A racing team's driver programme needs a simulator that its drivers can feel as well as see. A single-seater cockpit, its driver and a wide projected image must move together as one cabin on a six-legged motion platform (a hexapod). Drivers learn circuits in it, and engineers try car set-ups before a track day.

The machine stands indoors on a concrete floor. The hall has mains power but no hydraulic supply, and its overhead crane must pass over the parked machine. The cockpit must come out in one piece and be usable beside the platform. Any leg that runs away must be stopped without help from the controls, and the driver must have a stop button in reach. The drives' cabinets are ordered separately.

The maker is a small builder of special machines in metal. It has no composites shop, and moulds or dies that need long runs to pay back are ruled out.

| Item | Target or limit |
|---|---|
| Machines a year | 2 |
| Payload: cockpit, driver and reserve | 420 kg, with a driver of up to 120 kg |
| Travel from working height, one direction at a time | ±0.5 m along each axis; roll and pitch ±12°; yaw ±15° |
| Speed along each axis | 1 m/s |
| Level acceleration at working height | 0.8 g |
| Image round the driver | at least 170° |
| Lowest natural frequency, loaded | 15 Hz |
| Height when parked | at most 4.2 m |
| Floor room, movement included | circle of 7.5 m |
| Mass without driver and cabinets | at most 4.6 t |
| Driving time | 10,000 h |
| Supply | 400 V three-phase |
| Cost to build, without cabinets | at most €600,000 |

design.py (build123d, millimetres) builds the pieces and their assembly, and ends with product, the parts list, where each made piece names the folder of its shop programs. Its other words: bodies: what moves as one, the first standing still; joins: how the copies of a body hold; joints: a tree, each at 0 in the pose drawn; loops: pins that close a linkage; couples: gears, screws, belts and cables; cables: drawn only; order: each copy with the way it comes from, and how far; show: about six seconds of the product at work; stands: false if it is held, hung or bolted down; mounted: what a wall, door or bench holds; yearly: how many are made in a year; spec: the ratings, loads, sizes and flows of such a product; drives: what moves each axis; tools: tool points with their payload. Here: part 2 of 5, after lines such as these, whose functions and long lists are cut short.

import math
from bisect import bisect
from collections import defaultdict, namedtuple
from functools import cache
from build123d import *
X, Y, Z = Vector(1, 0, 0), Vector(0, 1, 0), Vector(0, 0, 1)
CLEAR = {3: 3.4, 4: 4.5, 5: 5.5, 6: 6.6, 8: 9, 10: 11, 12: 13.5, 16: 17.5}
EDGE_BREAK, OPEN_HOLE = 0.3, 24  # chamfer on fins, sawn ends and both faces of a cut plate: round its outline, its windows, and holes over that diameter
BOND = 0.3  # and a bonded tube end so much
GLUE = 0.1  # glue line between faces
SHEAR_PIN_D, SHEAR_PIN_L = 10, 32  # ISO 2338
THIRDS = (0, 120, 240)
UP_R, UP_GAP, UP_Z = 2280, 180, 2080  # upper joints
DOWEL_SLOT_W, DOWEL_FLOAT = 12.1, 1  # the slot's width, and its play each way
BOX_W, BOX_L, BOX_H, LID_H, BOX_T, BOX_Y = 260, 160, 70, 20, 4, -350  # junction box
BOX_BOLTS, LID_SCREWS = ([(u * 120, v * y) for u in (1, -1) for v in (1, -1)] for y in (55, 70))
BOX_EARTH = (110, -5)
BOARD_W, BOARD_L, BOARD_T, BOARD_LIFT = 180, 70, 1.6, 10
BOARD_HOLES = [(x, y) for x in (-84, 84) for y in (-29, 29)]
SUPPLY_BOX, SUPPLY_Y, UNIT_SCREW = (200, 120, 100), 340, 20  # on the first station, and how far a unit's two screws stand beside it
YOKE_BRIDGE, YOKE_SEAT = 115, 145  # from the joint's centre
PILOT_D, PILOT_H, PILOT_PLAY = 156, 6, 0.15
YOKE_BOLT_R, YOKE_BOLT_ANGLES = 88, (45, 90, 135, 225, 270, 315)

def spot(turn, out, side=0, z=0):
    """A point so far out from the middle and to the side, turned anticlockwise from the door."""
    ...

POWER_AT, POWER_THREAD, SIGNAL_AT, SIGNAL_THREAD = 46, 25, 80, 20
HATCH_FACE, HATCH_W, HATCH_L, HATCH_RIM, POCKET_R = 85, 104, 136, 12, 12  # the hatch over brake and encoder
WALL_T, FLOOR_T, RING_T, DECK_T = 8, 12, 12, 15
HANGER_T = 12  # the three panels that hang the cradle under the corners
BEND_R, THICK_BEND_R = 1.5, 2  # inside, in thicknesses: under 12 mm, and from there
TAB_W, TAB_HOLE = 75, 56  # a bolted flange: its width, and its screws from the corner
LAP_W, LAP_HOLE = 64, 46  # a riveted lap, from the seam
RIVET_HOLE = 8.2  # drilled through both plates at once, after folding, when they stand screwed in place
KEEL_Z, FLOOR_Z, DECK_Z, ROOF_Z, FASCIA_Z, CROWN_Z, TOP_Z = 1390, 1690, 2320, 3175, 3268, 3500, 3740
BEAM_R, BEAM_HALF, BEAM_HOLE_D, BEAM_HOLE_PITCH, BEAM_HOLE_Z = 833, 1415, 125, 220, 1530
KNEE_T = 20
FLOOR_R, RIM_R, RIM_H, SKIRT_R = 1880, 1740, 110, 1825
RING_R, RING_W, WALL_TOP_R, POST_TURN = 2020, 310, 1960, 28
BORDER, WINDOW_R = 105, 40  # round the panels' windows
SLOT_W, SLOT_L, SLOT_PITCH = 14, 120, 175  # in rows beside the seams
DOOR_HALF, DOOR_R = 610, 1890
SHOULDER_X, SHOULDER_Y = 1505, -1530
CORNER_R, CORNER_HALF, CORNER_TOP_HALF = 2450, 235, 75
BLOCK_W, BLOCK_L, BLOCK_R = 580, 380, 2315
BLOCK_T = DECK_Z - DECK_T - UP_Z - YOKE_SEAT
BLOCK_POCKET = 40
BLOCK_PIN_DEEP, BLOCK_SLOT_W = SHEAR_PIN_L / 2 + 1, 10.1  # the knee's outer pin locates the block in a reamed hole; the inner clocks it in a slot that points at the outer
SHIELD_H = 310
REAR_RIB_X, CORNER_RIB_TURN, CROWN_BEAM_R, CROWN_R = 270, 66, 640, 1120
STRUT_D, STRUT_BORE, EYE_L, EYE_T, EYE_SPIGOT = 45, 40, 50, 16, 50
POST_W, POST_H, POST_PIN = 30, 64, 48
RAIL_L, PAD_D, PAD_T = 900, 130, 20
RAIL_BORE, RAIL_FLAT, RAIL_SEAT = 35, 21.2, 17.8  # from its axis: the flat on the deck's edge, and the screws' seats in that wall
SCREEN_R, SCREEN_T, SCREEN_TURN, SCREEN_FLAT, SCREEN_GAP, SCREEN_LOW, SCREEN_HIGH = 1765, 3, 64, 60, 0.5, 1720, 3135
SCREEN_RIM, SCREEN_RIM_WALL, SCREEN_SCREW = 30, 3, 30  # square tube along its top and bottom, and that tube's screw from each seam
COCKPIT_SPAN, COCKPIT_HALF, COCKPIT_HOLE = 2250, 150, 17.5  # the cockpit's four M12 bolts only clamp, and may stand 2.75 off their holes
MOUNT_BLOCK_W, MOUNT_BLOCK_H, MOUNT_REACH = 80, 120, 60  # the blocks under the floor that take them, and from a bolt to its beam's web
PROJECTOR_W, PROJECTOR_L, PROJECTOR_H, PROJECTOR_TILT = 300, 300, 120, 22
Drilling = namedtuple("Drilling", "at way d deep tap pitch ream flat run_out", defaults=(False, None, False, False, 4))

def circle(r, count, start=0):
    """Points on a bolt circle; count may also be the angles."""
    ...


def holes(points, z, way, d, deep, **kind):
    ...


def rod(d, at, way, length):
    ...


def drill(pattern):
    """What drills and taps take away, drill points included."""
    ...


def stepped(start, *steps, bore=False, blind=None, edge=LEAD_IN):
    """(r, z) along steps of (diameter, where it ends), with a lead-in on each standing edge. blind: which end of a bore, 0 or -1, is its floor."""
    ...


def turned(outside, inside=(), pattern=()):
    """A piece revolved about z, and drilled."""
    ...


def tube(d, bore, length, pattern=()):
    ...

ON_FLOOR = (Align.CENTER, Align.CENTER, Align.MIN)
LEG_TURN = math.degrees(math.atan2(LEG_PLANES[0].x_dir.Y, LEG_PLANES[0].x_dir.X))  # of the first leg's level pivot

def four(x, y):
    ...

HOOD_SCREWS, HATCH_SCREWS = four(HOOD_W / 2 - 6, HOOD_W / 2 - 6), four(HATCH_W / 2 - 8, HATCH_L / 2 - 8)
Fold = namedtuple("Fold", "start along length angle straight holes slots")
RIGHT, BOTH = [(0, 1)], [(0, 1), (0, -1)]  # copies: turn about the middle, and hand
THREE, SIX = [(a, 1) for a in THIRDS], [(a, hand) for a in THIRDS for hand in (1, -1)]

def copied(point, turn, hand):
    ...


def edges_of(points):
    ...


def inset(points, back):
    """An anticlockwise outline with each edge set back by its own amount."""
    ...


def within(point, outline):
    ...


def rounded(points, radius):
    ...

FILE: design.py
class Sheet:
    """The sizes of a cut and folded plate, from its corners in the product. In the piece, z = 0 is the middle of the web's thickness.
    bonded: the cockpit's shells are bonded along its outline, which is drawn square."""

    def __init__(self, corners, copies=RIGHT, t=WALL_T, gap=0, radius=0, bonded=False):
        normal = sum((a.cross(b) for a, b in edges_of(corners)), Vector())
        self.plane, self.copies, self.t, self.radius = Plane(corners[0], corners[1] - corners[0], normal), copies, t, radius
        self.corners, self.back, self.bonded = [self.flat(c) for c in corners], [gap] * len(corners), bonded
        self.middle, self.bend_r = sum(corners, Vector()) / len(corners), t * (BEND_R if t < 12 else THICK_BEND_R)
        self.windows, self.holes, self.taps, self.drilled, self.folds, self.fasteners = [], [], [], [], [], []

    def flat(self, point):
        point = point - self.plane.origin
        return Vector(point.dot(self.plane.x_dir), point.dot(self.plane.y_dir))

    def at(self, turn, hand):
        """Where that copy lies; a left-hand one lies on its other face."""
        x, y = copied(self.plane.x_dir, turn, hand), copied(self.plane.y_dir, turn, hand)
        return Plane(copied(self.plane.origin, turn, hand), x, x.cross(y))

    def window(self, points=None, radius=WINDOW_R, border=BORDER):
        border = border if isinstance(border, list) else [border] * len(self.corners)
        self.windows.append(([self.flat(p) for p in points] if points else inset(self.corners, border), radius))

    def slots(self, a, b, aside):
        """Three slots in a row, beside the seam from a to b."""
        along = (b - a).normalized()
        inward = self.plane.z_dir.cross(along)
        inward *= math.copysign(1, inward.dot(self.middle - a))
        for k in (-1, 0, 1):
            self.window([(a + b) / 2 + along * (k * SLOT_PITCH + u * SLOT_L / 2) + inward * (aside + v * SLOT_W / 2) for u, v in ((-1, -1), (1, -1), (1, 1), (-1, 1))], SLOT_W / 2 - 1)

    def pierce(self, point, d, tap=False):
        """A hole where that point of the product lies on one of the copies."""
        for turn, hand in self.copies:
            own = copied(copied(point, -turn, 1), 0, hand)
            centre, known = self.flat(own), self.taps if tap else self.holes
            if abs((own - self.plane.origin).dot(self.plane.z_dir)) < self.t and within(centre, self.corners) and all((centre - c).length > 0.1 for c, _ in known):
                known.append((centre, d))

    def bore(self, point, way, d, *thread, deep=None, **kind):
        """A hole that is drilled after folding: through a flange, or so deep into an edge."""
        at = self.plane.to_local_coords(point)
        self.drilled.append(Drilling(at, self.plane.to_local_coords(point + way) - at, d, deep or self.t, *thread, **kind))

    def fold(self, edge, toward, width, ends, on=(), count=0, reach=TAB_HOLE, rivet=False, copy=(0, 1), d=8, margin=22, doubled=(), beyond=0, shared=False):
        """A flange on that edge, short of its corners by ends. It lies on the first sheet of on, and is fastened there; without one it is a square lip.
        doubled: more screws, so far from each of the outermost. beyond: a flange so thick on the far side shares the rivets; shared: this is that flange."""
        a, b = edges_of(self.corners)[edge]
        along, half = (b - a).normalized(), self.t / 2
        corner, n = self.plane.from_local_coords(a), self.plane.z_dir
        e = self.plane.x_dir * along.X + self.plane.y_dir * along.Y
        out = e.cross(n)
        seat, face = -out, corner
        if on:
            host = on[0].at(*copy)
            seat = host.z_dir * math.copysign(1, (corner + (self.middle - corner).normalized() - host.origin).dot(host.z_dir))
            face = host.origin + seat * (on[0].t / 2)
        way = e.cross(seat) * math.copysign(1, e.cross(seat).dot(toward))
        shift = ((face - corner).dot(seat) + half) / out.dot(seat)
        angle = math.atan2(way.dot(n), way.dot(out))
        setback = (self.bend_r + half) * math.tan(abs(angle) / 2)
        begins = shift * out.dot(way) + setback
        self.back[edge] = setback - shift
        length = (b - a).length - sum(ends)
        row = [length / 2] if count == 1 else [margin + k * (length - 2 * margin) / (count - 1) for k in range(count)]
        row = sorted([*row, *[u for away in doubled for u in (margin + away, length - margin - away)]])
        self.folds.append(Fold(a + along * ends[0] + Z.cross(along) * self.back[edge], along, length, math.degrees(angle), width - begins,
                               [(Vector(u, begins - reach), RIVET_HOLE if rivet else CLEAR[d]) for u in row], []))
        for u in row:
            point = corner + seat * (face - corner).dot(seat) + e * (ends[0] + u) + way * reach
            if not shared:
                self.fasteners.append((point + seat * self.t, seat, d, self.t + on[0].t + beyond if rivet else 0))
            for own in self.copies:
                for other in on:
                    other.pierce(copied(point, *own), RIVET_HOLE if rivet else d, not rivet)

    def bolt(self, edge, toward, ends, count, *on, **more):
        thicker = self.t - WALL_T
        self.fold(edge, toward, TAB_W + thicker, ends, on, count, TAB_HOLE + thicker, **more)

    def lap(self, edge, other, ends, count, copy=(0, 1), **more):
        self.fold(edge, copied(other.middle, *copy) - self.plane.from_local_coords(self.corners[edge]), LAP_W, ends, [other], count, LAP_HOLE, True, copy, **more)

    def rivet(self, way, under, *points):
        """Rivets at these points of the web's middle; it lies on the sheets under it, and way looks away from them."""
        for point in points:
            self.fasteners.append((point + way * (self.t / 2), way, 8, self.t + sum(other.t for other in under)))
            for sheet in (self, *under):
                sheet.pierce(point - way * (point - sheet.plane.origin).dot(way), RIVET_HOLE)

    def hinge(self, fold):
        """The axis that a flange is bent round, and the middle plane of the flange."""
        axis = Axis(fold.start + Z * math.copysign(self.bend_r + self.t / 2, fold.angle), fold.along * -math.copysign(1, fold.angle))
        normal = Z * math.cos(math.radians(fold.angle)) + Z.cross(fold.along) * math.sin(math.radians(fold.angle))
        return axis, Plane(axis.position - normal * axis.position.Z, fold.along, normal)

    def on_flange(self, fold, point):
        """Where that point of the product lies in a flange's plane."""
        point = self.hinge(fold)[1].to_local_coords(self.plane.to_local_coords(point))
        return Vector(point.X, point.Y)

    def web(self, round_holes):
        outline, windows = rounded(inset(self.corners, self.back), self.radius), [rounded(*window) for window in self.windows]
        with BuildSketch() as web:
            add(outline)
            if windows:
                add(windows, mode=Mode.SUBTRACT)
            for d in {d for _, d in round_holes}:
                with Locations(*[centre for centre, size in round_holes if size == d]):
                    Circle(d / 2, mode=Mode.SUBTRACT)
        return web.sketch


def flange(fold, round_holes):
    with BuildSketch() as flat:
        Rectangle(fold.length, fold.straight, align=(Align.MIN, Align.MAX))
        for centre, d in round_holes:
            with Locations(centre):
                Circle(d / 2, mode=Mode.SUBTRACT)
        for centre, end, width in fold.slots:
            SlotCenterPoint(centre, end, width, mode=Mode.SUBTRACT)
    return flat.sketch


def cut_plate(sheet, blank, bent=False):
    """A web or flange about z = 0, with its cut edges broken on both faces; screws and rivets keep their whole seat. bent: its edge along x runs on into a bend."""
    with BuildPart() as piece:
        with BuildSketch(Plane.XY.offset(-sheet.t / 2)):
            add(blank)
        extrude(amount=sheet.t)
        if not sheet.bonded:
            cut = [edge for edge in piece.edges().filter_by(Axis.Z, reverse=True) if not edge.is_closed or edge.length > math.pi * OPEN_HOLE]
            chamfer([edge for edge in cut if not bent or edge.center().Y < -EDGE_BREAK], EDGE_BREAK)
    return piece.part


@cache
def folded(sheet):
    web = cut_plate(sheet, sheet.web(sheet.holes + sheet.taps))
    flanges = [cut_plate(sheet, flange(fold, fold.holes), bent=True) for fold in sheet.folds]
    with BuildPart() as piece:
        add(web)
        for fold, flat in zip(sheet.folds, flanges):
            axis, middle = sheet.hinge(fold)
            with BuildSketch(Plane(fold.start, fold.along, fold.along.cross(Z))) as root:
                Rectangle(fold.length, sheet.t, align=(Align.MIN, Align.CENTER))
                if not sheet.bonded:
                    chamfer(root.vertices(), EDGE_BREAK)
            revolve(axis=axis, revolution_arc=abs(fold.angle))
            extrude(root.sketch, EDGE_BREAK, Z.cross(fold.along))  # the web runs on into the bend at its full thickness
            add(middle * flat)
        if sheet.drilled:
            add(drill(sheet.drilled), mode=Mode.SUBTRACT)
    return piece.part


# ================================================================ Frame
def across(point):
    """The twin of a point on the other side of the right rear corner."""
    return copied(point, 120, -1)


def level(z, *points):
    return [Vector(*tuple(p)[:2], z) for p in points]


def upright(a, b):
    """Gives points from (distance from a toward b, height)."""
    a, b = level(0, a, b)
    return lambda *points: [a + (b - a).normalized() * u + Z * z for u, z in points]


def with_twins(half):
    return [*half, *map(across, half[::-1])]


# The nodes of one sixth of the wall: door foot, shoulder and corner on the deck; door head, post and corner under the roof
FOOT, SHOULDER, CORNER = Vector(DOOR_HALF, -DOOR_R, DECK_Z), Vector(SHOULDER_X, SHOULDER_Y, DECK_Z), spot(60, CORNER_R, -CORNER_HALF, DECK_Z)
PEAK, POST, EAVE = spot(0, WALL_TOP_R, 0, ROOF_Z), spot(POST_TURN, WALL_TOP_R, 0, ROOF_Z), spot(60, WALL_TOP_R, -CORNER_TOP_HALF, ROOF_Z)
SIDE_WAY = (SHOULDER - FOOT).normalized()
SIDE_IN, CORNER_OUT = Z.cross(SIDE_WAY), spot(60, 1)
UNDER_DECK, UNDER_FLOOR, ON_RING, ON_CROWN = DECK_Z - DECK_T, FLOOR_Z - FLOOR_T, ROOF_Z + RING_T, CROWN_Z + FLOOR_T
FRONT_FOUR = [(120, 1), (120, -1), (240, 1), (240, -1)]

# ---- Level plates
_nose = level(DECK_Z - DECK_T / 2, (1405, -1592), (1650, -1592), spot(60, CORNER_R + 90, -310))
_bay = level(DECK_Z - DECK_T / 2, spot(60, 1950, -430), (575, -1795), (1, -1795), (1, -1910), (614, -1910))
_door = level(DECK_Z - DECK_T / 2, spot(60, 1950, -430), (540, -945), (500, -1956))
REAR_DECK = Sheet([*_door, *with_twins(_nose), *map(across, _bay[::-1])], BOTH, DECK_T, radius=10)
REAR_DECK.window(level(DECK_Z, (850, -1570), (1260, -1380), (740, -1150)))
FRONT_DECK = Sheet(with_twins([*_bay, *_nose]), [(120, 1)], DECK_T, radius=10)
DECKS = (REAR_DECK, FRONT_DECK)

_notch = [(1335, -BEAM_R - WALL_T / 2), spot(60, 1590, -KNEE_T), spot(60, 1590, KNEE_T), spot(60, 1690, KNEE_T), (1560, -BEAM_R)]  # for the knee
FLOOR = Sheet(level(FLOOR_Z - FLOOR_T / 2, (1, -BEAM_R - WALL_T / 2), *_notch, *[spot(a, FLOOR_R) for a in (80, 93, 106, 120, 134, 147, 160, 173)], (1, FLOOR_R - 14)), BOTH, FLOOR_T)
FLOOR_LEADS, FLOOR_WAY, LEAD_WAY = [(-720, -660), (560, -660)], 50, 16  # cable ways
FLOOR_EARTH = (840, -150)
for _lead in FLOOR_LEADS:
    FLOOR.pierce(Vector(*_lead, FLOOR_Z), FLOOR_WAY)
FLOOR.pierce(Vector(*FLOOR_EARTH, FLOOR_Z), 8, True)


def ring_points(r):
    """Along the roof ring from the door head to the corner, with the splice in the middle of the first side."""
    head, post, eave = level(ROOF_Z + RING_T / 2, spot(0, r), spot(POST_TURN, r), spot(60, r, -CORNER_TOP_HALF))
    gap = (post - head).normalized()
    return head, (head + post) / 2 - gap, (head + post) / 2 + gap, post, eave


_out, _in = ring_points(RING_R), ring_points(RING_R - RING_W)
_ear = level(ROOF_Z + RING_T / 2, spot(POST_TURN, 1665, 150), spot(POST_TURN, 1470, 60), spot(POST_TURN, 1470, -60), spot(POST_TURN, 1670, -150))
ROOF_CORNER = Sheet(with_twins([_in[4], *_ear, _in[2], *_out[2:]]), THREE, RING_T, radius=10)
ROOF_CHEVRON = Sheet([_out[0], _out[1], _in[1], _in[0], copied(_in[1], 0, -1), copied(_out[1], 0, -1)], THREE, RING_T, radius=10)
RINGS = (ROOF_CORNER, ROOF_CHEVRON)
for _a in (44, 76):
    ROOF_CORNER.window([spot(_a, r, s) for r, s in ((1785, -170), (1785, 170), (1700, 170), (1700, -170))], 35)

_half = level(CROWN_Z + FLOOR_T / 2, (1130, -CROWN_BEAM_R - WALL_T / 2), *[spot(a, CROWN_R) for a in (97, 120, 153)])
CROWN_PLATE = Sheet([*_half, *[copied(p, 0, -1) for p in _half[::-1]]], RIGHT, FLOOR_T, radius=20)
for _hand in (1, -1):
    CROWN_PLATE.window(level(0, *[(_hand * x, y) for x, y in ((210, -510), (780, -510), (520, -330), (210, -330))]))
    for _a in (112, 140, 167):
        CROWN_PLATE.window([spot(_hand * _a, r, s) for r, s in ((400, -45), (400, 45), (810, 135), (810, -135))], 30)

# ---- Wall panels
SIDE_PANEL = Sheet([FOOT, SHOULDER, POST], SIX, gap=3, radius=8)
DOOR_PANEL = Sheet([POST, PEAK, FOOT], SIX, gap=3, radius=8)
SHOULDER_PANEL = Sheet([EAVE, POST, SHOULDER], SIX, gap=3, radius=8)
CHEEK_PANEL = Sheet([SHOULDER, CORNER, EAVE], SIX, gap=3, radius=8)
CORNER_PANEL = Sheet([CORNER, across(CORNER), across(EAVE), EAVE], THREE, gap=3, radius=4)
BAY_PANEL = Sheet([copied(FOOT, 0, -1), FOOT, PEAK], THREE[1:], gap=3, radius=8)  # behind the screen
SIDE_PANEL.bolt(0, SIDE_IN, (50, 50), 5, *DECKS)
DOOR_PANEL.bolt(0, Y, (120, 50), 4, *RINGS)
DOOR_PANEL.lap(2, SIDE_PANEL, (150, 150), 4)
SHOULDER_PANEL.bolt(0, -EAVE, (70, 70), 4, *RINGS)
SHOULDER_PANEL.lap(1, SIDE_PANEL, (150, 130), 4)
CHEEK_PANEL.bolt(0, -Y, (140, 70), 5, *DECKS)
CHEEK_PANEL.lap(2, SHOULDER_PANEL, (150, 150), 7)
CORNER_PANEL.bolt(0, CORNER_OUT, (40, 40), 4, *DECKS)
CORNER_PANEL.bolt(2, -CORNER_OUT, (30, 30), 2, *RINGS)
CORNER_PANEL.lap(1, CHEEK_PANEL, (90, 310), 4, (120, -1))
CORNER_PANEL.lap(3, CHEEK_PANEL, (310, 90), 4)
BAY_PANEL.bolt(0, Y, (90, 90), 4, *DECKS)
BAY_PANEL.lap(1, DOOR_PANEL, (190, 190), 3)
BAY_PANEL.lap(2, DOOR_PANEL, (190, 190), 3, (0, -1))
for _panel in (SIDE_PANEL, DOOR_PANEL, SHOULDER_PANEL, BAY_PANEL):
    _panel.window()
CHEEK_PANEL.window([SHOULDER + (CORNER - SHOULDER) * u + (EAVE - SHOULDER) * v for u, v in ((0.17, 0.36), (0.72, 0.14), (0.15, 0.74))], 26)
for _panel, _foot, _aside in ((SIDE_PANEL, FOOT, 80), (SIDE_PANEL, SHOULDER, 80), (DOOR_PANEL, FOOT, 80), (SHOULDER_PANEL, SHOULDER, 62)):
    _panel.slots(_foot, POST, _aside)
CORNER_PANEL.window(border=[90, 75, 240, 75], radius=32)

# ---- Cradle
# A knee runs from each corner of the floor beams up under the corner block, and on between the two joints to the shield
BLOCK_Z, BLOCK_BACK, BLOCK_FACE = UP_Z + YOKE_SEAT, BLOCK_R - BLOCK_L / 2, BLOCK_R + BLOCK_L / 2
KNEE_BOLTS, KNEE_PINS, SHIELD_SCREWS = (2150, 2215, 2280, 2360), (2182, 2320), (2040, 2090, 2140, 2190)  # so far out; heights
_head = [(2200, 2110), (BLOCK_FACE, 2020), (BLOCK_FACE, BLOCK_Z), (BLOCK_BACK - 80, BLOCK_Z)]
CORNER_KNEE = Sheet(upright((0, 0), CORNER_OUT)((1600, KEEL_Z), (1700, KEEL_Z), (1760, FLOOR_Z), (2130, 2100), *_head, (1600, FLOOR_Z)), BOTH, KNEE_T, radius=12)
NOSE_KNEE = Sheet(upright((0, 0), Y)((1600, KEEL_Z), (1830, KEEL_Z), (2040, 1620), (2170, 2080), *_head, (1885, UNDER_FLOOR - 5), (1600, UNDER_FLOOR - 5)), RIGHT, KNEE_T, radius=12)
KNEES = (CORNER_KNEE, NOSE_KNEE)
for _knee, _a in zip(KNEES, (60, 180)):
    for _r in KNEE_BOLTS:
        _knee.bore(spot(_a, _r, 0, BLOCK_Z), -Z, 10, True, deep=28)
    for _r in KNEE_PINS:
        _knee.bore(spot(_a, _r, 0, BLOCK_Z), -Z, SHEAR_PIN_D, deep=SHEAR_PIN_L / 2, ream=True)
    for _z in SHIELD_SCREWS:
        _knee.bore(spot(_a, BLOCK_FACE, 0, _z), spot(_a, -1), 8, True, deep=15)

FLOOR_BEAM = Sheet(upright((0, -BEAM_R), (1, -BEAM_R))((-BEAM_HALF, KEEL_Z), (BEAM_HALF, KEEL_Z), (BEAM_HALF, UNDER_FLOOR), (-BEAM_HALF, UNDER_FLOOR)), THREE)
FLOOR_BEAM.fold(0, Y, TAB_W, (120, 120))
FLOOR_BEAM.bolt(2, Y, (120, 120), 6, FLOOR, margin=50, doubled=[50, 1110])
for _edge, _hand in ((1, 1), (3, -1)):
    FLOOR_BEAM.fold(_edge, X * _hand, LAP_W - 6, (22, 22), KNEES, 6, LAP_HOLE - 8, True, (0, _hand), beyond=WALL_T, shared=_hand < 0)
for _k in range(-5, 6):
    FLOOR_BEAM.pierce(Vector(_k * BEAM_HOLE_PITCH - math.copysign(25, _k) * (abs(_k) == 2), -BEAM_R, BEAM_HOLE_Z), BEAM_HOLE_D)


def beside_beam(x, away=0):
    """The y at which a line along the cockpit lies so far outside the right front floor beam."""
    return (BEAM_R + away - x * math.cos(math.radians(30))) / math.sin(math.radians(30))


# Two beams run under the cockpit, and its bolts pass the floor into blocks on the beams' webs
COCKPIT_Y, MOUNT_BEAM_X = beside_beam(COCKPIT_HALF, WALL_T / 2 + MOUNT_REACH) - COCKPIT_SPAN, COCKPIT_HALF + MOUNT_REACH + WALL_T / 2
MOUNT_BEAM_HOLES = [-520 + k * BEAM_HOLE_PITCH for k in range(8)]
_end = beside_beam(MOUNT_BEAM_X)
MOUNT_BEAM = Sheet(upright((MOUNT_BEAM_X, 0), (MOUNT_BEAM_X, 1))((-BEAM_R, KEEL_Z + 22), (_end, KEEL_Z + 22), (_end, UNDER_FLOOR), (-BEAM_R, UNDER_FLOOR)), BOTH)
MOUNT_BEAM.bolt(2, X, (300, 90), 6, FLOOR)
MOUNT_BEAM.fold(1, -X, LAP_W, (0, 28), [FLOOR_BEAM], 2, LAP_HOLE, True, (120, 1), margin=16, doubled=[26])
MOUNT_BEAM.fold(3, X, LAP_W + 20, (28, 0), [FLOOR_BEAM], 2, LAP_HOLE + 20, True, margin=16, doubled=[26])
for _y in MOUNT_BEAM_HOLES:
    MOUNT_BEAM.pierce(Vector(MOUNT_BEAM_X, _y, BEAM_HOLE_Z), BEAM_HOLE_D)
LEAD_Z, BEAM_LEADS = UNDER_FLOOR - 60, (-590, -625, -30)  # to the door's stop button, the left speaker and the inertial unit
for _y in BEAM_LEADS:
    MOUNT_BEAM.pierce(Vector(MOUNT_BEAM_X, _y, LEAD_Z), LEAD_WAY)
# In a block, the bolt stands at the origin and the web lies at +x
MOUNT_BLOCKS = [Plane(copied(Vector(COCKPIT_HALF, COCKPIT_Y + y, UNDER_FLOOR), 0, hand), copied(way, 0, hand), Z) for y, way in ((0, X), (COCKPIT_SPAN, spot(120, -1))) for hand in (1, -1)]
MOUNT_BLOCK_SCREWS = [Drilling(Vector(MOUNT_REACH, y, z), -X, 10, 20, True) for y, z in ((-22, -45), (22, -45), (0, -100))]
MOUNT_BLOCK_HOLES = [Drilling(Vector(), -Z, 12, 30, True), *MOUNT_BLOCK_SCREWS]
for _seat, _beam in zip(MOUNT_BLOCKS, (MOUNT_BEAM, MOUNT_BEAM, FLOOR_BEAM, FLOOR_BEAM)):
    FLOOR.pierce(_seat.origin, COCKPIT_HOLE)
    for _hole in MOUNT_BLOCK_SCREWS:
        _beam.pierce(_seat.from_local_coords(_hole.at), CLEAR[10])
FLOOR_RIM = Sheet([spot(a, RIM_R, 0, z) for a, z in ((-14.5, UNDER_FLOOR), (14.5, UNDER_FLOOR), (14.5, UNDER_FLOOR - RIM_H), (-14.5, UNDER_FLOOR - RIM_H))], [(s * (78 + 29 * k), 1) for s in (1, -1) for k in range(4)], gap=3)
FLOOR_RIM.bolt(0, Y, (30, 30), 3, FLOOR, margin=60)

_arm = upright((590, -1880), (590 - 80, -BEAM_R))
INNER_ARM = Sheet(_arm((0, UNDER_DECK), (810, UNDER_DECK), (1035, FLOOR_Z), (1035, KEEL_Z), (965, KEEL_Z), (30, 2050)), BOTH, radius=8)
INNER_ARM.bolt(0, X, (330, 30), 4, REAR_DECK)
INNER_ARM.fold(2, X, TAB_W, (60, 110), [FLOOR_BEAM], 3, rivet=True)
INNER_ARM.window(_arm((170, 2235), (640, 2235), (440, 2070)), 20)
INNER_ARM.window(_arm((510, 2030), (680, 2130), (800, 2060), (830, 1850)), 45)
INNER_ARM.window(_arm((400, 1900), (455, 1975), (610, 1870), (560, 1790)), 35)
INNER_ARM.window(_arm((590, 1730), (665, 1850), (850, 1730)), 20)
INNER_ARM.pierce(*_arm((276, 2007)), 85)
_arm = upright((680, -1835), (1405, -BEAM_R))
OUTER_ARM = Sheet(_arm((0, UNDER_DECK), (140, UNDER_DECK), (150, 2200), (1225, UNDER_FLOOR - 5), (1225, KEEL_Z), (1130, KEEL_Z), (0, 2050)), BOTH, radius=8)
OUTER_ARM.fold(0, -X, TAB_W, (15, 15), [REAR_DECK], 3, rivet=True, margin=18)
OUTER_ARM.fold(3, -X, 100, (45, 60), [FLOOR_BEAM], 3, 80, True)
OUTER_ARM.pierce(*_arm((200, 2060)), 85)
OUTER_ARM.window(_arm((325, 2050), (325, 1925), (450, 1900), (500, 1965)), 35)
OUTER_ARM.window(_arm((470, 1870), (570, 1945), (735, 1865), (600, 1785)), 40)
OUTER_ARM.window(_arm((640, 1735), (785, 1840), (990, 1735)), 22)
# The plate that closes each pair of arms from below
_knee, _heel = (-1700, 1985), (-885, 1425)  # y, z
_inner, _outer = (lambda y, z: Vector(590 - 80 * (y + 1880) / (1880 - BEAM_R), y, z)), (lambda y, z: Vector(680 + 725 * (y + 1835) / (1835 - BEAM_R), y, z))
ARM_SOFFIT = Sheet([_inner(*_heel), _outer(*_heel), _outer(*_knee), _inner(*_knee)], BOTH, radius=6)
ARM_SOFFIT.fold(1, Z, LAP_W, (120, 640), [OUTER_ARM], 2, LAP_HOLE)
ARM_SOFFIT.fold(3, Z, LAP_W, (170, 130), [INNER_ARM], 2, LAP_HOLE)
ARM_SOFFIT.window(border=[50, 100, 200, 100], radius=30)
# A gusset ties each pair of arms into the floor's plane
_z = FLOOR_Z + WALL_T / 2
ARM_GUSSET = Sheet([_inner(-1045, _z), _outer(-1045, _z), _outer(-870, _z), Vector(1150, -870, _z), Vector(1100, -705, _z), _inner(-705, _z)], BOTH, radius=4)
ARM_GUSSET.fold(1, -Z, LAP_W, (10, 40), [OUTER_ARM], 4, LAP_HOLE, True)
ARM_GUSSET.fold(5, -Z, LAP_W, (160, 10), [INNER_ARM], 3, LAP_HOLE, True)
ARM_GUSSET.rivet(Z, [FLOOR], *[Vector(x, -735, _z) for x in (570, 730, 900, 1060)])

_foot, _shoulder = level(UNDER_DECK, FOOT + SIDE_IN * 85, SHOULDER + SIDE_IN * 85)
_low = spot(60, 1520, -70, FLOOR_Z)
CORNER_HANGER = Sheet([_low, _shoulder, across(_shoulder), spot(60, 1520, 340, FLOOR_Z)], BOTH, HANGER_T, gap=3, radius=4)
CORNER_HANGER.bolt(1, CORNER_OUT, (90, 90), 6, REAR_DECK)
CORNER_HANGER.bolt(3, -CORNER_OUT, (15, 15), 5, FLOOR, margin=45)
CORNER_HANGER.window(border=[190, 100, 110, 150])
QUARTER_PANEL = Sheet([_foot + SIDE_WAY * 250, _shoulder, _low], BOTH, gap=3, radius=6)
QUARTER_PANEL.bolt(0, -SIDE_IN, (60, 60), 3, REAR_DECK, margin=60)
QUARTER_PANEL.lap(1, CORNER_HANGER, (130, 180), 4, doubled=[40])
QUARTER_PANEL.window(border=[100, 95, 75], radius=25)
for _panel, _aside in ((QUARTER_PANEL, 62), (CORNER_HANGER, 85)):
    _panel.slots(_shoulder, (_shoulder + _low * 3) / 4, _aside)


def skirt(a, b, copies, foot=240, screws=2, margin=90, t=WALL_T, lip=1):
    """A panel from the deck edge a to b down to the floor's rim, behind the screen. lip: its top flange looks inward, 1, or outward, -1."""
    way = (b - a).normalized()
    inward, low = Z.cross(way), way.cross(Z) * SKIRT_R + Z * FLOOR_Z
    sheet = Sheet([*level(UNDER_DECK, a, b), low + way * (foot / 2), low - way * (foot / 2)], copies, t, gap=3, radius=4)
    sheet.bolt(0, inward * lip, (50, 50), 4, *DECKS, margin=margin)
    sheet.bolt(2, inward, (35, 35), screws, FLOOR)
    sheet.window(border=90)
    return sheet


SIDE_SKIRT = skirt(FOOT, SHOULDER, FRONT_FOUR)
BAY_SKIRT = skirt(Vector(-520, -DOOR_R), Vector(520, -DOOR_R), THREE[1:])
NOSE_SKIRT = skirt(spot(180, 2035, -450), spot(180, 2035, 450), RIGHT, 600, 4, 30, HANGER_T, -1)

_post = upright((706, -1500), (570, -984))
DOOR_POST = Sheet(_post((-50, DECK_Z), (500, DECK_Z), (200, ROOF_Z), (70, ROOF_Z), (160, 2930), (215, 2660)), BOTH, radius=6)
DOOR_POST.bolt(0, X, (70, 30), 3, REAR_DECK)
DOOR_POST.bolt(2, X, (12, 20), 2, ROOF_CORNER)
DOOR_POST.window(_post((268, 2670), (300, 2680), (352, 2545), (320, 2535)), 15)

# ---- Roof
_head, _post, _eave = [Vector(p.X, p.Y, ON_RING) for p in ring_points(RING_R - 8)[:1] + ring_points(RING_R - 8)[3:]]
DOOR_FASCIA = Sheet([_head, _post, *level(FASCIA_Z, _post, _head)], BOTH, gap=3)
SIDE_FASCIA = Sheet([_post, _eave, *level(FASCIA_Z, _eave, _post)], [*BOTH, (120, -1), (240, 1)], gap=3)
for _fascia in (DOOR_FASCIA, SIDE_FASCIA):
    _fascia.bolt(0, -_post, (80, 45), 4, *RINGS, margin=30)

_beam = upright((0, -CROWN_BEAM_R), (1, -CROWN_BEAM_R))
CROWN_BEAM = Sheet(_beam((-1080, ON_CROWN), (1080, ON_CROWN), (1080, TOP_Z), (0, TOP_Z + 45), (-1080, TOP_Z)), radius=8)
CROWN_BEAM.bolt(0, Y, (190, 190), 8, CROWN_PLATE)
for _hand in (1, -1):
    for _window in (((60, 3570), (140, 3570), (140, 3735), (60, 3735)), ((540, 3570), (660, 3570), (660, 3700), (540, 3700)), ((720, 3570), (1030, 3570), (1030, 3690), (860, 3700))):
        CROWN_BEAM.window(_beam(*[(_hand * x, z) for x, z in _window]), 28)

CROWN_RIB = Sheet(upright((0, 80), (1, 80))((-1060, ON_CROWN), (1060, ON_CROWN), (1060, ON_CROWN + RIM_H), (-1060, ON_CROWN + RIM_H)), radius=8)  # it steadies the projectors
CROWN_RIB.bolt(0, -Y, (10, 10), 6, CROWN_PLATE, doubled=[150])

_rib = upright((REAR_RIB_X, 0), (REAR_RIB_X, -1))
REAR_RIB = Sheet(_rib((1655, ON_RING), (1850, ON_RING), (1880, 3275), (1985, 3275), (1800, 3570), (1640, 3615), (CROWN_BEAM_R, 3680), (CROWN_BEAM_R, 3520), (1150, 3400)), BOTH, radius=6)
REAR_RIB.bolt(0, -X, (15, 15), 2, ROOF_CHEVRON)
REAR_RIB.fold(3, -X, 70, (30, 30))
REAR_RIB.fold(6, -X, TAB_W, (15, 35), [CROWN_BEAM], 2, rivet=True)
REAR_RIB.window(_rib((1890, 3310), (1760, 3520), (1680, 3530), (1680, 3310)), 22)
REAR_RIB.window(_rib((1570, 3300), (1570, 3540), (1150, 3465)), 22)
REAR_RIB.window(_rib((1480, 3570), (800, 3620), (1020, 3505)), 14)

_rib = upright((0, 0), POST)
_end = CROWN_BEAM_R / math.cos(math.radians(POST_TURN))
POST_RIB = Sheet(_rib((1680, ON_RING), (1880, ON_RING), (1900, 3275), (2030, 3275), (2030, 3120), (2115, 3045), (2157, 3147), (2130, 3275), (1880, 3425), (_end, 3710), (_end, 3540)), BOTH, radius=6)
POST_RIB.bolt(0, X, (15, 15), 2, ROOF_CORNER)
POST_RIB.fold(7, X, 70, (35, 25))
POST_RIB.window(_rib((2055, 3130), (2100, 3090), (2127, 3147), (2105, 3235), (2055, 3262)), 10)
POST_RIB.fold(9, X, 95, (25, 20), [CROWN_BEAM], 2, 75, True)
POST_RIB.window(_rib((1780, 3270), (1780, 3390), (1400, 3485), (1400, 3360), (1640, 3270)), 25)
POST_RIB.window(_rib((1320, 3385), (1320, 3505), (900, 3610), (900, 3540)), 25)

_rib = upright((0, 0), spot(CORNER_RIB_TURN, 1))
CORNER_RIB = Sheet(_rib((1690, ON_RING), (1875, ON_RING), (1895, 3275), (2000, 3275), (2000, 3195), (2025, 3195), (2050, 3310), (1705, 3570), (1400, 3610), (1130, 3790), (960, 3760), (960, ON_CROWN), (1290, ON_CROWN)), BOTH, radius=6)
CORNER_RIB.bolt(0, Y, (15, 15), 2, ROOF_CORNER)
CORNER_RIB.fold(6, Y, 70, (35, 35))
CORNER_RIB.bolt(11, Y, (15, 125), 2, CROWN_PLATE)
CORNER_RIB.window(_rib((1723, 3490), (1723, 3350), (1950, 3305)), 12)
CORNER_RIB.window(_rib((1555, 3420), (1680, 3380), (1680, 3505), (1555, 3530)), 25)
CORNER_RIB.window(_rib((1020, 3590), (1260, 3590), (1260, 3640), (1120, 3735), (1020, 3715)), 25)

_rib = upright((0, 0), -Y)
ROOF_RIB = Sheet(_rib((1680, ON_RING), (1880, ON_RING), (1880, 3255), (1150, CROWN_Z), (850, CROWN_Z), (850, 3420), (1000, 3405), (1640, 3215)), [(hand * a, hand) for a in (120 - POST_TURN, 120, 120 + POST_TURN) for hand in (1, -1)], radius=6)
ROOF_RIB.bolt(0, X, (35, 15), 2, *RINGS)
ROOF_RIB.bolt(3, X, (100, 15), 2, CROWN_PLATE)
ROOF_RIB.fold(6, X, 90, (150, 120))
ROOF_RIB.window(_rib((1640, 3270), (1640, 3300), (1200, 3445), (1200, 3400)), 12)

# ---- Screen: three rolled segments with flat ends, each with two bonded rims, bonded and screwed to four battens
SCREEN_SEAMS = [180 + SCREEN_TURN * (k - 1.5) for k in range(4)]
SCREEN_ROLL_R = SCREEN_R - SCREEN_FLAT / math.tan(math.radians(SCREEN_TURN / 2))
SCREEN_BATTEN = Sheet([spot(0, SCREEN_R + SCREEN_T + GLUE / 2 + WALL_T / 2, s, z) for s, z in ((-50, FLOOR_Z), (50, FLOOR_Z), (50, ROOF_Z), (-50, ROOF_Z))], [(a, 1) for a in SCREEN_SEAMS])
SCREEN_BATTEN.bolt(0, Y, (0, 0), 2, FLOOR)
SCREEN_BATTEN.bolt(2, Y, (0, 0), 2, ROOF_CORNER)
SCREEN_RIM_ZS = (SCREEN_RIM / 2, SCREEN_HIGH - SCREEN_LOW - SCREEN_RIM / 2)
SCREEN_AXIS = Axis((SCREEN_FLAT - SCREEN_GAP, SCREEN_ROLL_R, 0), Z)
SCREEN_RIM_SEATS = [Pos(SCREEN_AXIS.position) * Rot(0, 0, turn) * Plane((s * (SCREEN_FLAT - SCREEN_SCREW), SCREEN_RIM - SCREEN_ROLL_R, 0), Z, Y).location for turn, s in ((0, -1), (SCREEN_TURN, 1))]
SCREEN_RIM_HOLES = [Drilling(seat.position, -Plane(seat).z_dir, CLEAR[6], SCREEN_RIM) for seat in SCREEN_RIM_SEATS]
SCREEN_HOLES = [hole._replace(at=hole.at + hole.way * SCREEN_RIM + Z * z, deep=SCREEN_T) for hole in SCREEN_RIM_HOLES for z in SCREEN_RIM_ZS]
for _z in SCREEN_RIM_ZS:
    for _s in (1, -1):
        SCREEN_BATTEN.pierce(spot(SCREEN_SEAMS[0], SCREEN_R + SCREEN_T, _s * SCREEN_SCREW, SCREEN_LOW + _z), 6, True)


def make_screen():
    """It starts beside the seam along x, and curls toward +y; the projectors light its hollow side."""
    turn, flat = math.radians(SCREEN_TURN), SCREEN_FLAT - SCREEN_GAP
    with BuildPart() as screen:
        Box(flat, SCREEN_T, SCREEN_HIGH - SCREEN_LOW, align=(Align.MIN, Align.MAX, Align.MIN))
        revolve(screen.faces().sort_by(Axis.X)[-1], SCREEN_AXIS, SCREEN_TURN)
        extrude(screen.faces().sort_by(Axis((0, 0, 0), (math.cos(turn), math.sin(turn), 0)))[-1], flat)
        add(drill(SCREEN_HOLES), mode=Mode.SUBTRACT)
    return screen.part


def make_screen_rim():
    """It lies on the screen's hollow side, with z = 0 in its middle."""
    turn = math.radians(SCREEN_TURN)
    with BuildPart() as rim:
        with BuildSketch(Plane.YZ):
            with Locations((SCREEN_RIM / 2, 0)):
                Rectangle(SCREEN_RIM, SCREEN_RIM)
                Rectangle(SCREEN_RIM - 2 * SCREEN_RIM_WALL, SCREEN_RIM - 2 * SCREEN_RIM_WALL, mode=Mode.SUBTRACT)
        extrude(amount=SCREEN_AXIS.position.X)
        revolve(rim.faces().sort_by(Axis.X)[-1], SCREEN_AXIS, SCREEN_TURN)
        extrude(rim.faces().sort_by(Axis((0, 0, 0), (math.cos(turn), math.sin(turn), 0)))[-1], SCREEN_AXIS.position.X)
        add(drill(SCREEN_RIM_HOLES), mode=Mode.SUBTRACT)
    return rim.part


# ---- Corner box: a milled block under the deck, with a shield and two side plates. In the block, -y looks outward
BLOCK_SEATS = [(side * UP_GAP, BLOCK_R - UP_R) for side in (-1, 1)]
BLOCK_BOLTS = [(x, 160) for x in (-250, -85, 85, 250)] + [(x, -75) for x in (-170, -55, 55, 170)]
BLOCK_ROW_Z, BLOCK_FACE_ROW, BLOCK_SIDE_ROW = 50, (-240, -160, -80, 0, 80, 160, 240), (-150, -90, -30, 30, 90, 150)
BLOCK_KNEE_BOLTS, BLOCK_KNEE_PINS = ([(0, BLOCK_R - r) for r in row] for row in (KNEE_BOLTS, KNEE_PINS))
BLOCK_PIN_SLOT, BLOCK_PIN_SEAT = BLOCK_KNEE_PINS
BLOCK_TOP_HOLES = [*holes(BLOCK_BOLTS, BLOCK_T, -Z, 12, 23, tap=True), *holes(BLOCK_KNEE_BOLTS, BLOCK_T, -Z, CLEAR[10], BLOCK_T / 2 + 2)]

BLOCK_KNEE_HOLES = [*holes(BLOCK_KNEE_BOLTS, 0, Z, CLEAR[10], BLOCK_T / 2 + 2), *holes([BLOCK_PIN_SEAT], 0, Z, SHEAR_PIN_D + 0.02, BLOCK_PIN_DEEP, ream=True)]
BLOCK_SEAT_HOLES = holes([(u - math.copysign(1, u) * x, v + y) for u, v in BLOCK_SEATS for x, y in circle(YOKE_BOLT_R, [a + LEG_TURN - 60 for a in YOKE_BOLT_ANGLES])], 0, Z, 10, 23, tap=True)
BLOCK_EDGE_HOLES = [*(Drilling(Vector(x, -BLOCK_L / 2, BLOCK_ROW_Z), Y, 8, 15, True) for x in BLOCK_FACE_ROW),
                    *(Drilling(Vector(s * BLOCK_W / 2, y, BLOCK_ROW_Z), X * -s, 8, 15, True) for s in (1, -1) for y in BLOCK_SIDE_ROW)]
CORNERS = [(a + 60, 1) for a in THIRDS]
_top, _half = UNDER_DECK - 2, BLOCK_W / 2 + WALL_T
CORNER_SHIELD = Sheet([spot(0, BLOCK_FACE + WALL_T / 2, s, _top - h) for s, h in ((-_half, 0), (_half, 0), (_half, 170), (170, SHIELD_H), (-170, SHIELD_H), (-_half, 170))], CORNERS, radius=8)
CORNER_SIDE = Sheet([spot(0, BLOCK_FACE - r, _half - WALL_T / 2, _top - h) for r, h in ((0.5, 0), (BLOCK_L, 0), (BLOCK_L, 90), (110, 90), (50, 170), (0.5, 170))], [(a, hand) for a, _ in CORNERS for hand in (1, -1)], radius=8)
for _row, _d in ((BLOCK_BOLTS, CLEAR[12]), (BLOCK_KNEE_BOLTS, CLEAR[10])):
    for _x, _y in _row:
        REAR_DECK.pierce(spot(60, BLOCK_R - _y, _x, DECK_Z), _d)
        FRONT_DECK.pierce(spot(180, BLOCK_R - _y, _x, DECK_Z), _d)
for _x, _z in [*((x, BLOCK_Z + BLOCK_ROW_Z) for x in BLOCK_FACE_ROW), *((0, z) for z in SHIELD_SCREWS)]:
    CORNER_SHIELD.pierce(spot(60, BLOCK_FACE, _x, _z), CLEAR[8])
for _y in BLOCK_SIDE_ROW:
    CORNER_SIDE.pierce(spot(60, BLOCK_R - _y, BLOCK_W / 2, BLOCK_Z + BLOCK_ROW_Z), CLEAR[8])


def make_corner_block():
    seat = turned(stepped(0, (PILOT_D, BLOCK_POCKET), bore=True, blind=-1))
    with BuildPart() as block:
        Box(BLOCK_W, BLOCK_L, BLOCK_T, align=ON_FLOOR)
        with Locations(*BLOCK_SEATS):
            add(seat, mode=Mode.SUBTRACT)
        with BuildSketch():
            SlotCenterPoint(BLOCK_PIN_SLOT, Vector(BLOCK_PIN_SLOT) + Y * DOWEL_FLOAT, BLOCK_SLOT_W)
        extrude(amount=BLOCK_PIN_DEEP, mode=Mode.SUBTRACT)
        add(drill(BLOCK_TOP_HOLES + BLOCK_SEAT_HOLES + BLOCK_KNEE_HOLES + BLOCK_EDGE_HOLES), mode=Mode.SUBTRACT)
    return block.part


def make_mount_block():
    with BuildPart() as block:
        with Locations((MOUNT_REACH, 0)):
            Box(MOUNT_BLOCK_W, MOUNT_BLOCK_W, MOUNT_BLOCK_H, align=(Align.MAX, Align.CENTER, Align.MAX))
        add(drill(MOUNT_BLOCK_HOLES), mode=Mode.SUBTRACT)
    return block.part


# ---- Struts: a tube with two bonded eyes, each screwed to a post. An end is (pin, way from its plate, plates)
Strut = namedtuple("Strut", "ends copies")
_high, _low = ROOF_Z - POST_PIN, DECK_Z + POST_PIN
CORNER_STRUT = Strut([(Vector(962, -1772, _high), -Z, RINGS), (Vector(2009, -1541, _low), Z, DECKS)], SIX)
DOOR_STRUT = Strut([(Vector(60, -2008, _high), -Z, RINGS), (Vector(535, -1944, _low), Z, DECKS)], BOTH)
FLOOR_STRUT = Strut([(spot(93, 1560, 0, UNDER_FLOOR - POST_PIN), -Z, [FLOOR]), (spot(120, BEAM_R + WALL_T / 2 + POST_PIN, -1340, 1430), spot(120, 1), [FLOOR_BEAM])], BOTH)
CROWN_STRUT = Strut([(Vector(1020, -1440, ON_RING + POST_PIN), Z, RINGS), (Vector(1020, -110, CROWN_Z - POST_PIN), -Z, [CROWN_PLATE])], BOTH)
STRUTS = {"Corner strut": CORNER_STRUT, "Door strut": DOOR_STRUT, "Floor strut": FLOOR_STRUT, "Crown strut": CROWN_STRUT}
EYE_TIP, EYE_FLAT = 18, 25
STRUT_EYE = stepped(-EYE_TIP, (STRUT_D, EYE_L), (STRUT_BORE - BOND, EYE_L + EYE_SPIGOT))
POST_HOLES = [Drilling(Vector(), Z, 10, 24, True), Drilling(Vector(POST_W / 2, 0, POST_PIN), -X, 10, POST_W, True)]


def posts(strut):
    """For each end: its pin, the way of the strut, the way from post to eye, the post's foot and its axis."""
    for (pin, axis, _), (other, *_) in zip(strut.ends, strut.ends[::-1]):
        way = (other - pin).normalized()
        side = axis.cross(way).normalized()
        side *= math.copysign(1, side.dot(Vector(pin.X, pin.Y, -pin.Z)))
        yield pin, way, side, pin - side * ((POST_W + EYE_T) / 2) - axis * POST_PIN, axis


for _strut in STRUTS.values():
    for (*_, _foot, _), (*_, _plates) in zip(posts(_strut), _strut.ends):
        for _plate in _plates:
            for _copy in _strut.copies:
                _plate.pierce(copied(_foot, *_copy), CLEAR[10])


def strut_tube(strut):
    return STRUT_D, STRUT_BORE, (strut.ends[0][0] - strut.ends[1][0]).length - 2 * EYE_L, ()


def make_corner_strut():
    return tube(*strut_tube(CORNER_STRUT))


def make_door_strut():
    return tube(*strut_tube(DOOR_STRUT))


def make_floor_strut():
    return tube(*strut_tube(FLOOR_STRUT))


def make_crown_strut():
    return tube(*strut_tube(CROWN_STRUT))


def make_strut_eye():
    with BuildPart() as eye:
        add(turned(STRUT_EYE))
        with Locations(*[(s * (EYE_T + STRUT_D) / 2, 0, EYE_FLAT) for s in (1, -1)]):
            Box(STRUT_D, STRUT_D, 2 * EYE_L, align=(Align.CENTER, Align.CENTER, Align.MAX), mode=Mode.SUBTRACT)
        add(rod(CLEAR[10], X * -EYE_T, X, 2 * EYE_T), mode=Mode.SUBTRACT)
    return eye.part


def make_strut_post():
    with BuildPart() as post:
        Box(POST_W, POST_W, POST_H, align=ON_FLOOR)
        add(drill(POST_HOLES), mode=Mode.SUBTRACT)
    return post.part


# ---- Rails along the rear deck's edges, with a round pad at the door
RAIL_SCREWS = (80, RAIL_L / 2, RAIL_L - 80)
# The screws' heads pass the outer wall and clamp the inner one
WAIST_RAIL = (STRUT_D, RAIL_BORE, RAIL_L, [Drilling(Vector(STRUT_D / 2, 0, z), -X, d, deep, flat=d > 10) for z in RAIL_SCREWS for d, deep in ((CLEAR[6], STRUT_D), (11, STRUT_D / 2 + RAIL_SEAT))])
RAIL_PAD = (stepped(-PAD_T, (PAD_D, 0), (RAIL_BORE - BOND, 30), edge=2), (), ())
RAILS = []  # start, way out from the deck's edge, way along it
for _a, _b, _side in ((_door[-1], _nose[0], 1), (_door[1], _door[0], -1)):
    _way = (_b - _a).normalized()
    RAILS.append((_a - _way * 20 + _way.cross(Z) * (_side * RAIL_FLAT), _way.cross(Z) * _side, _way))
    for _z in RAIL_SCREWS:
        _at = _a + _way * (_z - 20)
        REAR_DECK.drilled.append(Drilling(REAR_DECK.flat(_at), REAR_DECK.flat(_at - RAILS[-1][1]) - REAR_DECK.flat(_at), 6, 18, True))


def make_waist_rail():
    with BuildPart() as rail:
        add(tube(*WAIST_RAIL))
        split(bisect_by=Plane.YZ.offset(-RAIL_FLAT))
    return rail.part


def make_rail_pad():
    return turned(*RAIL_PAD)


# ---- Projectors and the other units that ride in the frame
PROJECTOR_TURNS, PROJECTOR_MIDDLE, PROJECTOR_R, PROJECTOR_DROP = (0, SCREEN_TURN, -SCREEN_TURN), Y * 150, 500, 140
PROJECTOR_PLACES = [Pos(PROJECTOR_MIDDLE) * Rot(0, 0, a) * Pos(0, -PROJECTOR_R, CROWN_Z) for a in PROJECTOR_TURNS]
PROJECTOR_SEAT = Plane((0, 0, -PROJECTOR_DROP), X, Z.rotate(Axis.X, -PROJECTOR_TILT))
# A stirrup: it pans 6 degrees each way in three slots, and the projector tilts as much about a bolt in each leg, clamped by a second in a slot
STIRRUP_T, STIRRUP_W, STIRRUP_LEG, PAN_R, TILT_R, AIM = 5, 280, 165, 70, 100, math.tan(math.radians(6))
PAN_SCREWS = circle(PAN_R, 3, 90)
PROJECTOR_HOLES = [Drilling(Vector(s * PROJECTOR_W / 2, y, 0), X * -s, 8, 15, True) for s in (1, -1) for y in (0, -TILT_R)]
PROJECTOR_BRACKET = Sheet(level(-STIRRUP_T / 2, *[(x * (PROJECTOR_W / 2 + STIRRUP_T), y * STIRRUP_W / 2) for x, y in ((-1, -1), (1, -1), (1, 1), (-1, 1))]), t=STIRRUP_T)
for _edge, _holes in ((1, PROJECTOR_HOLES[:2]), (3, PROJECTOR_HOLES[2:])):
    PROJECTOR_BRACKET.fold(_edge, -Z, STIRRUP_LEG, (0, 0))
    _leg = PROJECTOR_BRACKET.folds[-1]
    _pivot, *_slot = [PROJECTOR_BRACKET.on_flange(_leg, PROJECTOR_SEAT.from_local_coords(p)) for p in (_holes[0].at, _holes[1].at, _holes[1].at + Z * (AIM * TILT_R))]
    _leg.holes.append((_pivot, CLEAR[8]))
    _leg.slots.append((*_slot, CLEAR[8]))
for _at in map(Vector, PAN_SCREWS):
    _out = _at.normalized()
    PROJECTOR_BRACKET.window([_at + _out * (u * CLEAR[8] / 2) + Z.cross(_out) * (v * (AIM * PAN_R + CLEAR[8] / 2)) for u, v in ((-1, -1), (1, -1), (1, 1), (-1, 1))], 4)
    for _place in PROJECTOR_PLACES:
        CROWN_PLATE.pierce((_place * Pos(_at)).position, 8, True)

Case = namedtuple("Case", "size plate seats")  # a box on a foot with two screws
UNIT_FOOT = 8
UNITS = {
    "Speaker": Case((170, 150, 250), REAR_DECK, [Plane(spot(a, 2050, 0, DECK_Z), spot(a + 90, 1), Z) for a in (60, -60)]),
    "Inertial unit": Case((70, 60, 40), FLOOR, [Plane((120, 0, UNDER_FLOOR), X, -Z)]),
    "Connector box": Case((300, 200, 110), FLOOR, [Plane((620, -330, UNDER_FLOOR), X, -Z)]),
    "Stop button": Case((68, 68, 53), FLOOR, [Plane((-720, -560, FLOOR_Z), X, Z)])}


def unit_screws(size):
    return [(s * (size[0] / 2 + UNIT_SCREW), 0) for s in (1, -1)]


for _unit in UNITS.values():
    for _seat in _unit.seats:
        for _screw in unit_screws(_unit.size):
            _unit.plate.pierce(_seat.from_local_coords(_screw), 8, True)


def unit_case(size):
    with BuildPart() as case:
        Box(*size, align=ON_FLOOR)
        fillet(case.edges().filter_by(Axis.Z), 8)
        Box(size[0] + 70, 40, UNIT_FOOT, align=ON_FLOOR)
        add(drill(holes(unit_screws(size), UNIT_FOOT, -Z, CLEAR[8], UNIT_FOOT)), mode=Mode.SUBTRACT)
    return case.part


def make_speaker():
    size = UNITS["Speaker"].size
    with BuildPart() as speaker:
        add(unit_case(size))
        add([rod(d, (0, size[1] / 2, z), -Y, 8) for d, z in ((125, 85), (45, 200))], mode=Mode.SUBTRACT)
    return speaker.part


def make_inertial_unit():
    return unit_case(UNITS["Inertial unit"].size)


def make_connector_box():
    size = UNITS["Connector box"].size
    with BuildPart() as box:
        add(unit_case(size))
        add([rod(28, (x, s * size[1] / 2, 60), Y * s, 30) for x in (-105, -35, 35, 105) for s in (1, -1)])
    return box.part


def make_stop_button():
    size = UNITS["Stop button"].size
    with BuildPart() as station:
        add(unit_case(size))
        add(turned(stepped(size[2], (30, size[2] + 20), (40, size[2] + 39))))
    return station.part


def make_projector():
    """Its middle is the origin, and it looks along y."""
    with BuildPart() as projector:
        Box(PROJECTOR_W, PROJECTOR_L, PROJECTOR_H)
        fillet(projector.edges().filter_by(Axis.Z), 35)
        add(rod(90, (0, PROJECTOR_L / 2, 0), Y, 40))
        add(drill(PROJECTOR_HOLES), mode=Mode.SUBTRACT)
    return projector.part


def make_rivet(grip):
    head = [(7 * math.cos(math.radians(a)), 4.8 * math.sin(math.radians(a))) for a in (0, 40, 70)]
    return turned([*[(r, -grip - z) for r, z in head[::-1]], (4, -grip), (4, 0), *head])


# ================================================================ Junction box on each floor plate
# A die-cast enclosure with its entries tapped to order. Toward the legs, glands; toward the cabinet, sockets
ENTRY_Z, GLAND_PITCH, POWER_X, POWER_Y, SIGNAL_X, BOX_FOOT = 46, 45, 81, 22, -27, 10


def entry(way, aside):
    return Plane(Vector(way.X * BOX_W / 2, way.Y * BOX_L / 2, ENTRY_Z) + aside, Z, way)


ENTRIES = {"Power gland": [entry(X * s, Y * POWER_Y) for s in (1, -1)], "Signal gland": [entry(Y, X * (k * GLAND_PITCH)) for k in (2, 1, -1, -2)],
           "Power socket": [entry(-Y, X * (s * POWER_X)) for s in (1, -1)], "Signal socket": [entry(-Y, X * SIGNAL_X)]}
LID_HOLES, STANDOFF_HOLES = holes(LID_SCREWS, BOX_H, -Z, 6, 14, tap=True), holes(BOARD_HOLES, BOX_T, -Z, 3, BOX_T, tap=True)


def box_shell(height):
    """Open upward; the screws' bosses in the corners lie outside the gasket."""
    with BuildPart() as shell:
        with BuildSketch():
            RectangleRounded(BOX_W, BOX_L, 6)
        extrude(amount=height)
        with BuildSketch(Plane.XY.offset(BOX_T)):
            Rectangle(BOX_W - 2 * BOX_T, BOX_L - 2 * BOX_T)
            with Locations(*four(BOX_W / 2, BOX_L / 2)):
                RectangleRounded(42, 72, 8, mode=Mode.SUBTRACT)
        extrude(amount=height, mode=Mode.SUBTRACT)
    return shell.part


BOX_ENTRIES = [Drilling(seat.origin, -seat.z_dir, POWER_THREAD if "Power" in name else SIGNAL_THREAD, BOX_T, True, 1.5)
               for name, seats in ENTRIES.items() for seat in seats]


def make_box_tray():
    """It is bedded on the floor plate in sealant, which closes the holes in its bottom."""
    with BuildPart() as tray:
        add(box_shell(BOX_H))
        add(drill([*BOX_ENTRIES, *LID_HOLES, *STANDOFF_HOLES, *holes([BOX_EARTH], BOX_T, -Z, CLEAR[8], BOX_T)]), mode=Mode.SUBTRACT)
        add(drill([*holes(BOX_BOLTS, BOX_FOOT, -Z, CLEAR[6], BOX_FOOT), *holes(BOX_BOLTS, BOX_H, -Z, 12, BOX_H - BOX_FOOT, flat=True)]), mode=Mode.SUBTRACT)
    return tray.part


def make_box_lid():
    """Upside down. Its gasket lies in a groove of the rim, and is left out."""
    with BuildPart() as lid:
        add(box_shell(LID_H))
        add(drill(holes(LID_SCREWS, 0, Z, CLEAR[6], LID_H)), mode=Mode.SUBTRACT)
    return lid.part


# The plate over each leg's brake and encoder, which carries the signal receptacle
BRAKE_HATCH = Sheet(level(WALL_T / 2, *[(x * HATCH_W / 2, y * HATCH_L / 2) for x, y in ((-1, -1), (1, -1), (1, 1), (-1, 1))]), radius=6)
BRAKE_HATCH.bore(Z * WALL_T, -Z, SIGNAL_THREAD, True, 1.5)
for _at in HATCH_SCREWS:
    BRAKE_HATCH.pierce(Vector(*_at), CLEAR[5])


def cable_gland(d, cable):
    return turned(stepped(-8, (d, 0), (d + 8, 5), (d + 4, 26)), [(cable / 2, -8), (cable / 2, 26)])


def make_power_gland():
    return cable_gland(25, 16.2)


def make_signal_gland():
    return cable_gland(20, 12.2)


LUG_T, LUG_L, GROMMET_LIP = 1.5, 30, 2


def make_earth_lug():
    """Its barrel points along -x."""
    with BuildPart() as lug:
        Cylinder(8, LUG_T, align=ON_FLOOR)
        Box(LUG_L, 8, LUG_T, align=(Align.MAX, Align.CENTER, Align.MIN))
        add(rod(7, (-LUG_L, 0, 4), X, 12))
        Cylinder(4.2, LUG_T, align=ON_FLOOR, mode=Mode.SUBTRACT)
    return lug.part


def grommet(d, bore, t):
    """The plate lies between z = 0 and t; the small lip is pushed through from above."""
    return turned(stepped(-GROMMET_LIP, (d + 1.2, 0), (d, t), (d + 8, t + GROMMET_LIP), edge=0.45), [(bore / 2, -GROMMET_LIP), (bore / 2, t + GROMMET_LIP)])


def make_floor_grommet():
    return grommet(FLOOR_WAY, 42, FLOOR_T)


def make_lead_grommet():
    return grommet(LEAD_WAY, 9, WALL_T)


def make_board_standoff():
    with BuildPart() as standoff:
        with BuildSketch():
            RegularPolygon(2.75, 6, major_radius=False)
        extrude(amount=BOARD_LIFT)
        add(rod(3, (0, 0, 0), -Z, 3.5))
        add(rod(3, (0, 0, BOARD_LIFT), -Z, 7), mode=Mode.SUBTRACT)
    return standoff.part


def make_brake_board():
    with BuildPart() as board:
        with BuildSketch():
            Rectangle(BOARD_W, BOARD_L)
            with Locations(*BOARD_HOLES):
                Circle(1.6, mode=Mode.SUBTRACT)
        extrude(amount=BOARD_T)
    return board.part


# ================================================================ Mains for platform and cockpit
# All of it passes the supply box's residual current trip. The inlet has pins; the cockpit's outlet has sleeves, a switch, and a cap that waits on a boss beside it
SUPPLY_INLET, SUPPLY_OUTLET, CAP_BOSS = (Plane((s * SUPPLY_BOX[0] / 2, y, 60), Z, X * s) for s, y in ((-1, -32), (1, -32), (1, 32)))
SUPPLY_GLAND, CAP_BOSS_L = Plane((0, SUPPLY_BOX[1] / 2, 25), Z, Y), 18
SUPPLY_ENTRIES = [Drilling(seat.origin, -seat.z_dir, d, 12, True, 1.5) for seat, d in ((SUPPLY_INLET, SIGNAL_THREAD), (SUPPLY_OUTLET, POWER_THREAD), (SUPPLY_GLAND, POWER_THREAD))]
# The platform's cable runs in a polyurethane wear hose, 18 x 14. That lies in a duct as far as the middle, and rises between two clamps with trumpets: no pull or bend reaches a gland
DUCT_W, DUCT_L, DUCT_H, DUCT_WALL, DUCT_Y = 130, 2000, 30, 3, -1190
DUCT_SCREWS = [(s * (DUCT_W / 2 - 13), k * (DUCT_L / 2 - 100)) for s in (1, -1) for k in (-1, 0, 1)]
HOSE_D, HOSE_CLAMP, HOSE_AXIS, TRUMPET_L, TRUMPET_R, TRUMPET_WALL = 18, (50, 40, 52), 32, 60, 100, 3
LOOP_X, LOOP_Y, LOOP_BIGHT, HANGER_W = 725, 20, 620, 130  # where it hangs, and how far ahead it turns round on the floor
LOOP_HANGER = Sheet([Vector(LOOP_X - HOSE_AXIS - WALL_T / 2, LOOP_Y + s * HANGER_W / 2, z) for s, z in ((-1, UNDER_FLOOR), (1, UNDER_FLOOR), (1, KEEL_Z + 55), (-1, KEEL_Z + 55))], radius=4)
LOOP_HANGER.bolt(0, -X, (8, 8), 2, FLOOR)
HANGER_CLAMP, FLOOR_CLAMP = Plane((LOOP_X - HOSE_AXIS, LOOP_Y, KEEL_Z + HOSE_CLAMP[1] / 2 + TRUMPET_L), -Y, X), Plane((0, DUCT_Y + DUCT_L / 2 + 130, 0), X, Z)
for _screw in unit_screws(HOSE_CLAMP):
    LOOP_HANGER.pierce(HANGER_CLAMP.from_local_coords(_screw), 8, True)


def clip_seats(plate, face, *screws):
    """Taps the plate for P-clips on that face. screws: (place, the cable's way); in a seat, the cable runs along y and lies at -x."""
    normal = plate.plane.z_dir * math.copysign(1, plate.plane.z_dir.dot(face))
    seats = [Plane(plate.plane.from_local_coords(plate.flat(Vector(at))) + normal * (plate.t / 2), way.cross(normal), normal) for at, way in screws]
    for seat in seats:
        plate.pierce(seat.origin, 6, True)
    return seats


def clip_row(plate, face, first, last, count):
    return clip_seats(plate, face, *[(first + (last - first) * (k / (count - 1)), last - first) for k in range(count)])


# The projectors' three cables climb the right arm, door post and rib as one trunk, and part under the crown plate. The speakers' leads leave the arms along the decks
DECK_LEAD, DECK_WAY, FRAME_CLIPS = Vector(712, -1085, UNDER_DECK), 32, {"Trunk clip": 22, "Cable clip": 10, "Wire clip": 6}
REAR_DECK.pierce(DECK_LEAD, DECK_WAY)
ARM_CLIPS = clip_row(INNER_ARM, X, _inner(-932, 1830), _inner(-1015, 2060), 2)
POST_CLIPS = clip_row(DOOR_POST, X, Vector(604, -1113, 2520), Vector(642, -1258, 2950), 3)
RIB_CLIPS = clip_row(POST_RIB, X, spot(POST_TURN, 1290, 0, 3355), spot(POST_TURN, 1040, 0, 3447), 2)
DECK_CLIPS = [*clip_row(REAR_DECK, Z, Vector(940, -1185), Vector(1330, -1350), 2), *clip_seats(REAR_DECK, Z, ((1625, -1270), spot(150, 1)))]
CROWN_CLIPS = [clip_seats(CROWN_PLATE, -Z, *screws) for screws in ([((230, -615), -X)], [((540, -545), X), ((730, -400), Y)],
                                                                   [((230, -555), -X), ((-160, -555), -X), ((-540, -555), -X), ((-750, -400), Y)])]
